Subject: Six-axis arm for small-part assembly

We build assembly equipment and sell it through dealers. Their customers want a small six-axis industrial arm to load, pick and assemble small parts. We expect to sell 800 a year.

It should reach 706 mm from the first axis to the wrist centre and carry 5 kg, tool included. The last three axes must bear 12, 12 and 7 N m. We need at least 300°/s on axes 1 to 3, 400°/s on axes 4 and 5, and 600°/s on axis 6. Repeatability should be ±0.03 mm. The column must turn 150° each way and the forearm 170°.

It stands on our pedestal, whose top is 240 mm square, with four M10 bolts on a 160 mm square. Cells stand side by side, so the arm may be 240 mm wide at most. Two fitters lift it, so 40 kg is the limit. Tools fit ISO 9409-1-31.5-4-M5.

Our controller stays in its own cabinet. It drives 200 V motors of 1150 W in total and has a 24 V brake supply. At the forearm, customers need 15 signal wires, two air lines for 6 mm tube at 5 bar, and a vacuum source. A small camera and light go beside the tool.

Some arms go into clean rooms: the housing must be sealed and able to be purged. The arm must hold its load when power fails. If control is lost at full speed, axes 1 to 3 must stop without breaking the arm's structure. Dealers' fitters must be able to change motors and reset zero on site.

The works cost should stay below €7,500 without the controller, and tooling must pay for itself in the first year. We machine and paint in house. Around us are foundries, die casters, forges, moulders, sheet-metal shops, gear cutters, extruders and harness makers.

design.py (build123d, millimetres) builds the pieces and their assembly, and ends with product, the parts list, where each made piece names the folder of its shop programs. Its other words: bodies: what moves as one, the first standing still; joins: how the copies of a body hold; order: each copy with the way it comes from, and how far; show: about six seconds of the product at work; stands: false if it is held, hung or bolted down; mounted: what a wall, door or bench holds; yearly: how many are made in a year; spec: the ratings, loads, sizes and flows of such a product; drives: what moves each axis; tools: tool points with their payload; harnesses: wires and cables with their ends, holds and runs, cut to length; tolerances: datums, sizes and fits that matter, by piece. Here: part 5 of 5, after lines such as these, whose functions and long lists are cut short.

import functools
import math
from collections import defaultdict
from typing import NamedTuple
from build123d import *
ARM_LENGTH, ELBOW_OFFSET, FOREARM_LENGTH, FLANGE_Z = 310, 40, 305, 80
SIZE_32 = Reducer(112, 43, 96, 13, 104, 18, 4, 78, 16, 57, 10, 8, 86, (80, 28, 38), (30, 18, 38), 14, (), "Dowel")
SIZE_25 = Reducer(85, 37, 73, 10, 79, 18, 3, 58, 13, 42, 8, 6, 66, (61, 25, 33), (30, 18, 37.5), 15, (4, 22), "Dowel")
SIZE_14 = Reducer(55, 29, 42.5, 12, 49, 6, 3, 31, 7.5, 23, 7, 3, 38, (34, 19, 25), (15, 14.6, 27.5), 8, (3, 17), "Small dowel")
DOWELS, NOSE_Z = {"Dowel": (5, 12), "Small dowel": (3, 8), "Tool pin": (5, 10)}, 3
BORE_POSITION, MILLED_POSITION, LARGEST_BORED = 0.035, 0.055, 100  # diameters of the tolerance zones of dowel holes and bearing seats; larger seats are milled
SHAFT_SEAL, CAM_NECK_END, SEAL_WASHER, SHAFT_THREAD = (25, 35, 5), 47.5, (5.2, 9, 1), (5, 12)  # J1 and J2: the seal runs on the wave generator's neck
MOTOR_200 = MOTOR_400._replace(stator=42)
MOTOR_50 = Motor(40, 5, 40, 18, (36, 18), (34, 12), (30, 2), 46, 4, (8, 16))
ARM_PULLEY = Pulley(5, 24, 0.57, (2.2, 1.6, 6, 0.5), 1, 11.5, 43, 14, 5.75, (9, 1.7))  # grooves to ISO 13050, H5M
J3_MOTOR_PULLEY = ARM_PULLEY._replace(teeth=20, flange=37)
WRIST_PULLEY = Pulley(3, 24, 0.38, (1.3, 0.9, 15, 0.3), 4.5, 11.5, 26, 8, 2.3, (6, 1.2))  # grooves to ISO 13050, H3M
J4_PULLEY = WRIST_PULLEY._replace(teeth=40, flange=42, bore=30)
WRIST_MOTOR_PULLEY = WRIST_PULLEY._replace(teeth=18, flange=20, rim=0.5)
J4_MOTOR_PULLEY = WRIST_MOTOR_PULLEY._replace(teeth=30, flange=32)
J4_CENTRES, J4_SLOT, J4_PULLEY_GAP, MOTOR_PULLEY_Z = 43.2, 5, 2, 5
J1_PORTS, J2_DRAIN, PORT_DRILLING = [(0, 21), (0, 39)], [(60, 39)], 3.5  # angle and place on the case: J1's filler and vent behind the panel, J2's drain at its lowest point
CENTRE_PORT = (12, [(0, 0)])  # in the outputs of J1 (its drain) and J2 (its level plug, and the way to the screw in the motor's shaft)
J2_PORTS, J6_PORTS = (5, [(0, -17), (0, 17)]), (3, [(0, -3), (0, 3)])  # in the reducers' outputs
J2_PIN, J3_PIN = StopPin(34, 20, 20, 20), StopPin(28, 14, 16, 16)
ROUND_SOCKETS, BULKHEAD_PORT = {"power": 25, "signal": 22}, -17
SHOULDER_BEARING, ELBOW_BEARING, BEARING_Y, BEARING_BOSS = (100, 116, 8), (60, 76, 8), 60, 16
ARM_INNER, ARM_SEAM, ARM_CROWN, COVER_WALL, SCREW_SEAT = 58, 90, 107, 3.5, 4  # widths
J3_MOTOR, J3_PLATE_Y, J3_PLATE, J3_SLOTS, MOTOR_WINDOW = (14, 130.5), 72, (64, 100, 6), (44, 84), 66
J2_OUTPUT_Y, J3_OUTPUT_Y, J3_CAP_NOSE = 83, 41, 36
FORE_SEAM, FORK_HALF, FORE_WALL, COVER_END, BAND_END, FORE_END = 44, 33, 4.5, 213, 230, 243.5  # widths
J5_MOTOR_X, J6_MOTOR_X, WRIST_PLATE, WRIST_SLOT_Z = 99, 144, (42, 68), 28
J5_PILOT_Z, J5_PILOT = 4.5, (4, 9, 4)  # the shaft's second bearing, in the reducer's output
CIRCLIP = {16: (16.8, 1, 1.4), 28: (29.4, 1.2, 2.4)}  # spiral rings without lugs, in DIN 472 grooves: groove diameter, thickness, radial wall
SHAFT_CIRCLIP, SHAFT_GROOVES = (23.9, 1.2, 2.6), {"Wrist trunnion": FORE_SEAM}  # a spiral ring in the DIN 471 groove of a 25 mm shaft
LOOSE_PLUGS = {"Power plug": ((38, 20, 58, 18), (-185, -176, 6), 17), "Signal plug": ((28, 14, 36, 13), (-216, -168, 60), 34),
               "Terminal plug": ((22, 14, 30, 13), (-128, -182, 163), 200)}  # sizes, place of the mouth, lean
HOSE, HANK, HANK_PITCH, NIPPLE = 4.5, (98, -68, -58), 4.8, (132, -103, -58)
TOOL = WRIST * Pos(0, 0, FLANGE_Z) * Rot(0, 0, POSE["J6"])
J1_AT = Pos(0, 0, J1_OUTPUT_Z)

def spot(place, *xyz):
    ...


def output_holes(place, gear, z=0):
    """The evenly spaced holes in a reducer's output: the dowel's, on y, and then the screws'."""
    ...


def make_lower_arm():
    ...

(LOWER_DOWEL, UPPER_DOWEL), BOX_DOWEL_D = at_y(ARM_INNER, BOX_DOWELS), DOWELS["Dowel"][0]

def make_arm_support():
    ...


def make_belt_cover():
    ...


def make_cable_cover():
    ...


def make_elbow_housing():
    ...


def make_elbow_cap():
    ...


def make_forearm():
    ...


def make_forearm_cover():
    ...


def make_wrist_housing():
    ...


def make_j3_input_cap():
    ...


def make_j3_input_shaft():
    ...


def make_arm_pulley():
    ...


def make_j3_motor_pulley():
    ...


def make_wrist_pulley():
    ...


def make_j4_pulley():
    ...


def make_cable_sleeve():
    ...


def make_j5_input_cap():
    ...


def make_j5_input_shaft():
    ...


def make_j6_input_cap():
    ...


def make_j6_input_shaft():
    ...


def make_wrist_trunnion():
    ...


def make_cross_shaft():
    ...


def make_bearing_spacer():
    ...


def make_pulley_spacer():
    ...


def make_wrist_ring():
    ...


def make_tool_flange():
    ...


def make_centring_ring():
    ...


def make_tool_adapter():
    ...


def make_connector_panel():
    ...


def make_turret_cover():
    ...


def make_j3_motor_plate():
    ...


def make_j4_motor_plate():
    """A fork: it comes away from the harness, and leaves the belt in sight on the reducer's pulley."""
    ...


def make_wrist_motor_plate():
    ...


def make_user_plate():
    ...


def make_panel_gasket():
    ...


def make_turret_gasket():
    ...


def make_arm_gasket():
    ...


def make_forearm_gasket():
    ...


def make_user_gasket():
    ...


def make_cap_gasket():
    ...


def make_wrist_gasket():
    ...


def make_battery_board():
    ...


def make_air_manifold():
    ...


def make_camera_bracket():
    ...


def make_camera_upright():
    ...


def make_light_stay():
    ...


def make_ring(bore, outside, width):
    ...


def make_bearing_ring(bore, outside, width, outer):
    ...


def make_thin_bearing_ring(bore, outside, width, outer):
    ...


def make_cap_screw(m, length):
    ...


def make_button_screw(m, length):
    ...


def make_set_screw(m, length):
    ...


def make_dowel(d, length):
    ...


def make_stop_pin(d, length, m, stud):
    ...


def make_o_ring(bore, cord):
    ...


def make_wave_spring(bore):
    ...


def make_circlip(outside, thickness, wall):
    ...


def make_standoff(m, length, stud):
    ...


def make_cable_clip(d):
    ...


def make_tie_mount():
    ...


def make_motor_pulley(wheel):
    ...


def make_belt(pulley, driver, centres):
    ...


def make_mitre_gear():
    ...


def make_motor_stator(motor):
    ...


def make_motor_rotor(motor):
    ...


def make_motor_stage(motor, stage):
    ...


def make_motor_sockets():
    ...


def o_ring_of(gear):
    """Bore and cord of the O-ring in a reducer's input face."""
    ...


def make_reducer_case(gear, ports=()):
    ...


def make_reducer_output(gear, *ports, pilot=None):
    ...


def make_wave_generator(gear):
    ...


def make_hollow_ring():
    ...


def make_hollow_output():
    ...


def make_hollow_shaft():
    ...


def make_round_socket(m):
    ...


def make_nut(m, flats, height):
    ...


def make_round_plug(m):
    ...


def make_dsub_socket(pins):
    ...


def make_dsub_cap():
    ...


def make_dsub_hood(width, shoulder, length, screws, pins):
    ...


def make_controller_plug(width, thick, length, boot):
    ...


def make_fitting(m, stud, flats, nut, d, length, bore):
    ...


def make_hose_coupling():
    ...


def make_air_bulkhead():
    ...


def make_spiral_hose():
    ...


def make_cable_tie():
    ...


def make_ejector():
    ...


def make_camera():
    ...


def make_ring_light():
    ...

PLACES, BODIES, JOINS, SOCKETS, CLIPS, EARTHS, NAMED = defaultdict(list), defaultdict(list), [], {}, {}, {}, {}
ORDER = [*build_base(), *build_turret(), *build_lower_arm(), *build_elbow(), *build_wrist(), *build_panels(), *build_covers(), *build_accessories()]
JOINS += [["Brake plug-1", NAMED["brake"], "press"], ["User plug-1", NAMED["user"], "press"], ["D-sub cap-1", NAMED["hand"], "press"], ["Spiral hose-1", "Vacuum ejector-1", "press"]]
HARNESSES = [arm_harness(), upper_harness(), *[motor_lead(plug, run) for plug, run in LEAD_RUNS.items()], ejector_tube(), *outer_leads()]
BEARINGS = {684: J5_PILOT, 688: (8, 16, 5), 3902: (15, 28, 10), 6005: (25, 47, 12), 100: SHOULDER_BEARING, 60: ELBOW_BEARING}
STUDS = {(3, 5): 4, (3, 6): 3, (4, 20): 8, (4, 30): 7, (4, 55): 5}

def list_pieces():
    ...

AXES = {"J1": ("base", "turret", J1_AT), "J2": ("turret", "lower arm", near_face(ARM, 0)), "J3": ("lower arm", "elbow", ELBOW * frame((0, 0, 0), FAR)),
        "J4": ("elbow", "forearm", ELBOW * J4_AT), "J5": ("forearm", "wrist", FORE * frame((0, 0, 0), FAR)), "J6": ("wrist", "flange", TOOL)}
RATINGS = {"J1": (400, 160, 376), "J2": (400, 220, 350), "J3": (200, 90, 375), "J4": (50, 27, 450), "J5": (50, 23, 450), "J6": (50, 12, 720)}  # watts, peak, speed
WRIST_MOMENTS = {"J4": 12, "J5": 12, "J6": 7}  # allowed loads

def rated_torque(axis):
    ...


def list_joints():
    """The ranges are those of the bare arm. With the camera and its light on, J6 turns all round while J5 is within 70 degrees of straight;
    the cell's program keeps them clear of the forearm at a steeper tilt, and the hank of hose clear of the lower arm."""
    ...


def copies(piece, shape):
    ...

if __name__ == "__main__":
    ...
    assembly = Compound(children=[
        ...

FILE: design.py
        *copies("Sealing washer", make_ring(*SEAL_WASHER)),  # Sealing washer
        *copies("J1 wave generator", make_wave_generator(SIZE_32)),  # J1 wave generator
        *copies("O-ring 88", make_o_ring(*o_ring_of(SIZE_32))),  # O-ring 88
        *copies("J1 circular spline", make_reducer_case(SIZE_32, J1_PORTS)),  # J1 circular spline
        *copies("J1 flexspline", make_reducer_output(SIZE_32, CENTRE_PORT)),  # J1 flexspline
        *copies("Tie mount", make_tie_mount()),  # Tie mount
        *copies("J2 wave generator", make_wave_generator(SIZE_32)),  # J2 wave generator
        *copies("J2 circular spline", make_reducer_case(SIZE_32, J2_DRAIN)),  # J2 circular spline
        *copies("J2 flexspline", make_reducer_output(SIZE_32, J2_PORTS, CENTRE_PORT)),  # J2 flexspline
        *copies("Cable clip 14", make_cable_clip(14)),  # Cable clip 14
        *copies("Cable clip 11", make_cable_clip(11)),  # Cable clip 11
        *copies("J2 stop pin", make_stop_pin(*J2_PIN)),  # J2 stop pin
        *copies("Stop pin", make_stop_pin(*J3_PIN)),  # Stop pin
        *copies("J3 input cap", make_j3_input_cap()),  # J3 input cap
        *copies("Bearing 3902 inner ring", make_bearing_ring(*BEARINGS[3902], False)),  # Bearing 3902 inner ring
        *copies("Bearing 3902 outer ring", make_bearing_ring(*BEARINGS[3902], True)),  # Bearing 3902 outer ring
        *copies("Circlip 28", make_circlip(*CIRCLIP[28])),  # Circlip 28
        *copies("J3 input shaft", make_j3_input_shaft()),  # J3 input shaft
        *copies("J3 wave generator", make_wave_generator(SIZE_25)),  # J3 wave generator
        *copies("O-ring 68", make_o_ring(*o_ring_of(SIZE_25))),  # O-ring 68
        *copies("J3 circular spline", make_reducer_case(SIZE_25)),  # J3 circular spline
        *copies("J3 flexspline", make_reducer_output(SIZE_25)),  # J3 flexspline
        *copies("J3 motor plate", make_j3_motor_plate()),  # J3 motor plate
        *copies("Motor 200 W stator", make_motor_stator(MOTOR_200)),  # Motor 200 W stator
        *copies("Motor 200 W brake", make_motor_stage(MOTOR_200, 0)),  # Motor 200 W brake
        *copies("Motor 200 W encoder", make_motor_stage(MOTOR_200, 1)),  # Motor 200 W encoder
        *copies("Motor 200 W sockets", make_motor_sockets()),  # Motor 200 W sockets
        *copies("Motor 200 W rotor", make_motor_rotor(MOTOR_200)),  # Motor 200 W rotor
        *copies("Arm pulley", make_arm_pulley()),  # Arm pulley
        *copies("J3 motor pulley", make_j3_motor_pulley()),  # J3 motor pulley
        *copies("Lower arm", make_lower_arm()),  # Lower arm
        *copies("Elbow housing", make_elbow_housing()),  # Elbow housing
        *copies("J3 belt", make_belt(ARM_PULLEY, J3_MOTOR_PULLEY, math.dist(J3_MOTOR, (0, ARM_LENGTH)))),  # J3 belt
        *copies("Bearing 100 inner ring", make_thin_bearing_ring(*BEARINGS[100], False)),  # Bearing 100 inner ring
        *copies("Bearing 100 outer ring", make_thin_bearing_ring(*BEARINGS[100], True)),  # Bearing 100 outer ring
        *copies("Bearing 60 inner ring", make_thin_bearing_ring(*BEARINGS[60], False)),  # Bearing 60 inner ring
        *copies("Bearing 60 outer ring", make_thin_bearing_ring(*BEARINGS[60], True)),  # Bearing 60 outer ring
        *copies("Arm support", make_arm_support()),  # Arm support
        *copies("Wave spring 100", make_wave_spring(SHOULDER_BEARING[1])),  # Wave spring 100
        *copies("Wave spring 60", make_wave_spring(ELBOW_BEARING[1])),  # Wave spring 60
        *copies("Hose coupling", make_hose_coupling()),  # Hose coupling
        *copies("Forearm", make_forearm()),  # Forearm
        *copies("Cable sleeve", make_cable_sleeve()),  # Cable sleeve
        *copies("J4 circular spline", make_hollow_ring()),  # J4 circular spline
        *copies("J4 flexspline", make_hollow_output()),  # J4 flexspline
        *copies("J4 wave generator", make_hollow_shaft()),  # J4 wave generator
        *copies("J4 pulley", make_j4_pulley()),  # J4 pulley
        *copies("J4 motor plate", make_j4_motor_plate()),  # J4 motor plate
        *copies("Motor 50 W stator", make_motor_stator(MOTOR_50)),  # Motor 50 W stator
        *copies("Motor 50 W brake", make_motor_stage(MOTOR_50, 0)),  # Motor 50 W brake
        *copies("Motor 50 W encoder", make_motor_stage(MOTOR_50, 1)),  # Motor 50 W encoder
        *copies("Motor 50 W sockets", make_motor_sockets()),  # Motor 50 W sockets
        *copies("Motor 50 W rotor", make_motor_rotor(MOTOR_50)),  # Motor 50 W rotor
        *copies("J4 motor pulley", make_motor_pulley(J4_MOTOR_PULLEY)),  # J4 motor pulley
        *copies("J4 belt", make_belt(J4_PULLEY, J4_MOTOR_PULLEY, J4_CENTRES)),  # J4 belt
        *copies("J5 input cap", make_j5_input_cap()),  # J5 input cap
        *copies("Bearing 688 inner ring", make_bearing_ring(*BEARINGS[688], False)),  # Bearing 688 inner ring
        *copies("Bearing 688 outer ring", make_bearing_ring(*BEARINGS[688], True)),  # Bearing 688 outer ring
        *copies("Circlip 16", make_circlip(*CIRCLIP[16])),  # Circlip 16
        *copies("J5 input shaft", make_j5_input_shaft()),  # J5 input shaft
        *copies("J5 wave generator", make_wave_generator(SIZE_14)),  # J5 wave generator
        *copies("O-ring 40", make_o_ring(*o_ring_of(SIZE_14))),  # O-ring 40
        *copies("J5 circular spline", make_reducer_case(SIZE_14)),  # J5 circular spline
        *copies("J5 flexspline", make_reducer_output(SIZE_14, pilot=J5_PILOT)),  # J5 flexspline
        *copies("Bearing 684 inner ring", make_bearing_ring(*BEARINGS[684], False)),  # Bearing 684 inner ring
        *copies("Bearing 684 outer ring", make_bearing_ring(*BEARINGS[684], True)),  # Bearing 684 outer ring
        *copies("J6 input cap", make_j6_input_cap()),  # J6 input cap
        *copies("Bearing spacer", make_bearing_spacer()),  # Bearing spacer
        *copies("J6 input shaft", make_j6_input_shaft()),  # J6 input shaft
        *copies("J6 wave generator", make_wave_generator(SIZE_14)),  # J6 wave generator
        *copies("J6 circular spline", make_reducer_case(SIZE_14)),  # J6 circular spline
        *copies("J6 flexspline", make_reducer_output(SIZE_14, J6_PORTS)),  # J6 flexspline
        *copies("Mitre gear", make_mitre_gear()),  # Mitre gear
        *copies("Wrist trunnion", make_wrist_trunnion()),  # Wrist trunnion
        *copies("Cross shaft", make_cross_shaft()),  # Cross shaft
        *copies("Wrist housing", make_wrist_housing()),  # Wrist housing
        *copies("Wrist gasket", make_wrist_gasket()),  # Wrist gasket
        *copies("Wrist ring", make_wrist_ring()),  # Wrist ring
        *copies("Tool flange", make_tool_flange()),  # Tool flange
        *copies("Bearing 6005 inner ring", make_bearing_ring(*BEARINGS[6005], False)),  # Bearing 6005 inner ring
        *copies("Bearing 6005 outer ring", make_bearing_ring(*BEARINGS[6005], True)),  # Bearing 6005 outer ring
        *copies("Shaft circlip", make_circlip(SHAFT_CIRCLIP[0] + 2 * SHAFT_CIRCLIP[2], *SHAFT_CIRCLIP[1:])),  # Shaft circlip
        *copies("Pulley spacer", make_pulley_spacer()),  # Pulley spacer
        *copies("Wrist pulley", make_wrist_pulley()),  # Wrist pulley
        *copies("Vacuum ejector", make_ejector()),  # Vacuum ejector
        *copies("Wrist motor plate", make_wrist_motor_plate()),  # Wrist motor plate
        *copies("Wrist motor pulley", make_motor_pulley(WRIST_MOTOR_PULLEY)),  # Wrist motor pulley
        *copies("J5 belt", make_belt(WRIST_PULLEY, WRIST_MOTOR_PULLEY, J5_MOTOR_X)),  # J5 belt
        *copies("J6 belt", make_belt(WRIST_PULLEY, WRIST_MOTOR_PULLEY, J6_MOTOR_X)),  # J6 belt
        *copies("Connector panel", make_connector_panel()),  # Connector panel
        *copies("Power socket", make_round_socket(ROUND_SOCKETS["power"])),  # Power socket
        *copies("Signal socket", make_round_socket(ROUND_SOCKETS["signal"])),  # Signal socket
        *copies("Power socket nut", make_nut(ROUND_SOCKETS["power"], 30, 4)),  # Power socket nut
        *copies("Signal socket nut", make_nut(ROUND_SOCKETS["signal"], 27, 4)),  # Signal socket nut
        *copies("D-sub socket", make_dsub_socket(False)),  # D-sub socket
        *copies("D-sub inlet", make_dsub_socket(True)),  # D-sub inlet
        *copies("Air bulkhead", make_air_bulkhead()),  # Air bulkhead
        *copies("Exhaust port", make_fitting(10, 6, 17, 9, 14, 12.5, 6)),  # Exhaust port
        *copies("Fitting nut", make_nut(10, 14, 3)),  # Fitting nut
        *copies("Battery board", make_battery_board()),  # Battery board
        *copies("User plate", make_user_plate()),  # User plate
        *copies("Air manifold", make_air_manifold()),  # Air manifold
        *copies("Air fitting", make_fitting(5, 4, 8, 4, 10, 14, 2.5)),  # Air fitting
        *copies("Branch fitting", make_fitting(5, 4, 8.4, 4, 8, 14, 2.5)),  # Branch fitting
        *copies("User gasket", make_user_gasket()),  # User gasket
        *copies("Panel gasket", make_panel_gasket()),  # Panel gasket
        *copies("Turret gasket", make_turret_gasket()),  # Turret gasket
        *copies("Turret cover", make_turret_cover()),  # Turret cover
        *copies("Arm gasket", make_arm_gasket()),  # Arm gasket
        *copies("Belt cover", make_belt_cover()),  # Belt cover
        *copies("Cable cover", make_cable_cover()),  # Cable cover
        *copies("Cap gasket", make_cap_gasket()),  # Cap gasket
        *copies("Elbow cap", make_elbow_cap()),  # Elbow cap
        *copies("Forearm gasket", make_forearm_gasket()),  # Forearm gasket
        *copies("Forearm cover", make_forearm_cover()),  # Forearm cover
        *copies("Camera bracket", make_camera_bracket()),  # Camera bracket
        *copies("Centring ring", make_centring_ring()),  # Centring ring
        *copies("Camera upright", make_camera_upright()),  # Camera upright
        *copies("Camera", make_camera()),  # Camera
        *copies("Light stay", make_light_stay()),  # Light stay
        *copies("Ring light", make_ring_light()),  # Ring light
        *copies("Tool adapter", make_tool_adapter()),  # Tool adapter
        *copies("Round power plug", make_round_plug(ROUND_SOCKETS["power"])),  # Round power plug
        *copies("Round signal plug", make_round_plug(ROUND_SOCKETS["signal"])),  # Round signal plug
        *copies("Brake plug", make_dsub_hood(44, 22, 43, 56, True)),  # Brake plug
        *copies("User plug", make_dsub_hood(40, 32, 36, 43, False)),  # User plug
        *copies("D-sub cap", make_dsub_cap()),  # D-sub cap
        *copies("Spiral hose", make_spiral_hose()),  # Spiral hose
        *copies("Hose nipple", make_fitting(5.5, 6, 9, 5, 8, 12, HOSE)),  # Hose nipple
        *copies("Cable tie", make_cable_tie()),  # Cable tie
        *copies("Power plug", make_controller_plug(*LOOSE_PLUGS["Power plug"][0])),  # Power plug
        *copies("Signal plug", make_controller_plug(*LOOSE_PLUGS["Signal plug"][0])),  # Signal plug
        *copies("Terminal plug", make_controller_plug(*LOOSE_PLUGS["Terminal plug"][0])),  # Terminal plug
        *copies("Button screw M3x10", make_button_screw(3, 10)),  # Button screw M3x10
        *copies("Button screw M3x12", make_button_screw(3, 12)),  # Button screw M3x12
        *copies("Button screw M4x8", make_button_screw(4, 8)),  # Button screw M4x8
        *copies("Button screw M4x10", make_button_screw(4, 10)),  # Button screw M4x10
        *copies("Cap screw M3x6", make_cap_screw(3, 6)),  # Cap screw M3x6
        *copies("Cap screw M3x8", make_cap_screw(3, 8)),  # Cap screw M3x8
        *copies("Cap screw M3x10", make_cap_screw(3, 10)),  # Cap screw M3x10
        *copies("Cap screw M3x16", make_cap_screw(3, 16)),  # Cap screw M3x16
        *copies("Cap screw M3x20", make_cap_screw(3, 20)),  # Cap screw M3x20
        *copies("Cap screw M3x25", make_cap_screw(3, 25)),  # Cap screw M3x25
        *copies("Cap screw M3x35", make_cap_screw(3, 35)),  # Cap screw M3x35
        *copies("Cap screw M3x40", make_cap_screw(3, 40)),  # Cap screw M3x40
        *copies("Cap screw M4x8", make_cap_screw(4, 8)),  # Cap screw M4x8
        *copies("Cap screw M4x10", make_cap_screw(4, 10)),  # Cap screw M4x10
        *copies("Cap screw M4x12", make_cap_screw(4, 12)),  # Cap screw M4x12
        *copies("Cap screw M4x14", make_cap_screw(4, 14)),  # Cap screw M4x14
        *copies("Cap screw M4x20", make_cap_screw(4, 20)),  # Cap screw M4x20
        *copies("Cap screw M4x45", make_cap_screw(4, 45)),  # Cap screw M4x45
        *copies("Cap screw M5x12", make_cap_screw(5, 12)),  # Cap screw M5x12
        *copies("Cap screw M5x14", make_cap_screw(5, 14)),  # Cap screw M5x14
        *copies("Cap screw M5x25", make_cap_screw(5, 25)),  # Cap screw M5x25
        *copies("Cap screw M6x16", make_cap_screw(6, 16)),  # Cap screw M6x16
        *copies("Cap screw M8x20", make_cap_screw(8, 20)),  # Cap screw M8x20
        *copies("Cap screw M8x25", make_cap_screw(8, 25)),  # Cap screw M8x25
        *copies("Dowel", make_dowel(*DOWELS["Dowel"])),  # Dowel
        *copies("Small dowel", make_dowel(*DOWELS["Small dowel"])),  # Small dowel
        *copies("Tool pin", make_dowel(*DOWELS["Tool pin"])),  # Tool pin
        *copies("Flange screw M3x8", make_button_screw(3, 8)),  # Flange screw M3x8
        *copies("Flange screw M3x10", make_button_screw(3, 10)),  # Flange screw M3x10

        *copies("Port plug M3x4", make_set_screw(3, 4)),  # Port plug M3x4
        *copies("Port plug M4x4", make_set_screw(4, 4)),  # Port plug M4x4
        *copies("Port plug M5x5", make_set_screw(5, 5)),  # Port plug M5x5
        *copies("Port plug M12x10", make_set_screw(12, 10)),  # Port plug M12x10
        *copies("Earth lock washer", make_ring(4.3, 8, 0.6)),  # Earth lock washer
        *copies("Earth screw M4x8", make_cap_screw(4, 8)),  # Earth screw M4x8
        *copies("Nut M4", make_nut(4, 7, 3.2)),  # Nut M4
        *copies("Set screw M3x4", make_set_screw(3, 4)),  # Set screw M3x4
        *copies("Set screw M4x6", make_set_screw(4, 6)),  # Set screw M4x6
        *copies("Standoff M3x5", make_standoff(3, 5, STUDS[3, 5])),  # Standoff M3x5
        *copies("Standoff M3x6", make_standoff(3, 6, STUDS[3, 6])),  # Standoff M3x6
        *copies("Standoff M4x20", make_standoff(4, 20, STUDS[4, 20])),  # Standoff M4x20
        *copies("Standoff M4x30", make_standoff(4, 30, STUDS[4, 30])),  # Standoff M4x30
        *copies("Standoff M4x55", make_standoff(4, 55, STUDS[4, 55])),  # Standoff M4x55
        *copies("Washer M4", make_ring(4.3, 9, 0.8)),  # Washer M4
    ])


def fitted_bores(*bores):
    return {"features": [{"at": tuple(at), "d": d, "size": "H7", "position": BORE_POSITION if d <= LARGEST_BORED else MILLED_POSITION} for points, d in bores for at in points]}


product = {
    "name": "Six-axis industrial robot arm",
    "yearly": 800,
    "pieces": list_pieces(),
    "bodies": dict(BODIES),
    "joins": JOINS,
    **list_joints(),
    "drives": [{"joint": axis, "by": NAMED[f"{axis} motor"], "rated": rated_torque(axis), "peak": peak, "speed": speed,
                "brake": True, **({"with": "J5"} if axis == "J6" else {})} for axis, (_, peak, speed) in RATINGS.items()],
    "tools": [{"on": "Tool flange-1", "at": tuple(TOOL.position), "payload_kg": 5}],
    "harnesses": HARNESSES,
    "order": ORDER,
    "show": [{"move": {"J1": -70, "J2": 30, "J3": 40, "J5": -20, "J6": 60}, "seconds": 1.1},
             {"move": {"J2": 48, "J3": 42, "J5": -170, "J6": 28}, "seconds": 1.1},
             {"move": {"J2": 12, "J3": 20, "J5": -165}, "seconds": 0.6},
             {"move": {"J1": 110, "J2": 35, "J3": 60, "J4": 90, "J5": -160, "J6": 0}, "seconds": 1.5},
             {"move": {"J1": 40, "J2": -15, "J3": 85, "J4": -100, "J5": -80, "J6": 55}, "seconds": 1.1},
             {"move": {axis: 0 for axis in AXES}, "seconds": 1.1}],
    "tolerances": {"Floor plate": fitted_bores((output_holes(J1_AT, SIZE_32)[:1], DOWELS["Dowel"][0])),
                   "Lower arm": fitted_bores(([LOWER_DOWEL, UPPER_DOWEL], BOX_DOWEL_D), ([(0, 1 - J2_OUTPUT_Y, 0)], SIZE_32.out_d), ([(0, 4 - ARM_SEAM, ARM_LENGTH)], J3_CAP_NOSE)),
                   "Arm support": fitted_bores(([LOWER_DOWEL], BOX_DOWEL_D), ([(0, BEARING_Y + 4, 0)], SHOULDER_BEARING[1]), ([(0, BEARING_Y + 4, ARM_LENGTH)], ELBOW_BEARING[1])),
                   "Forearm": fitted_bores(([(0, FORE_SEAM - 6, 0)], BEARINGS[6005][1]), ([(0, 6 - FORE_SEAM, 0)], SIZE_14.d))},
    "stands": False,
    "mounted": ["Base-1"],
    "spec": {"grams": 36000, "volts": 200, "watts": 1150, "mates": [["Tool flange-1", "PCD 31.5"], ["Base-1", "holes 160"]],
             "flows": [{"of": "air", "bar": 5, "in": tuple(spot(PLACES["Branch fitting"][-1], 0, 0, 12)), "out": tuple(spot(PLACES["Air fitting"][-1], 0, 0, 12)), "bore": 2}],
             "loads": [{"joint": axis, "newton_metres": moment} for axis, moment in WRIST_MOMENTS.items()]},
}
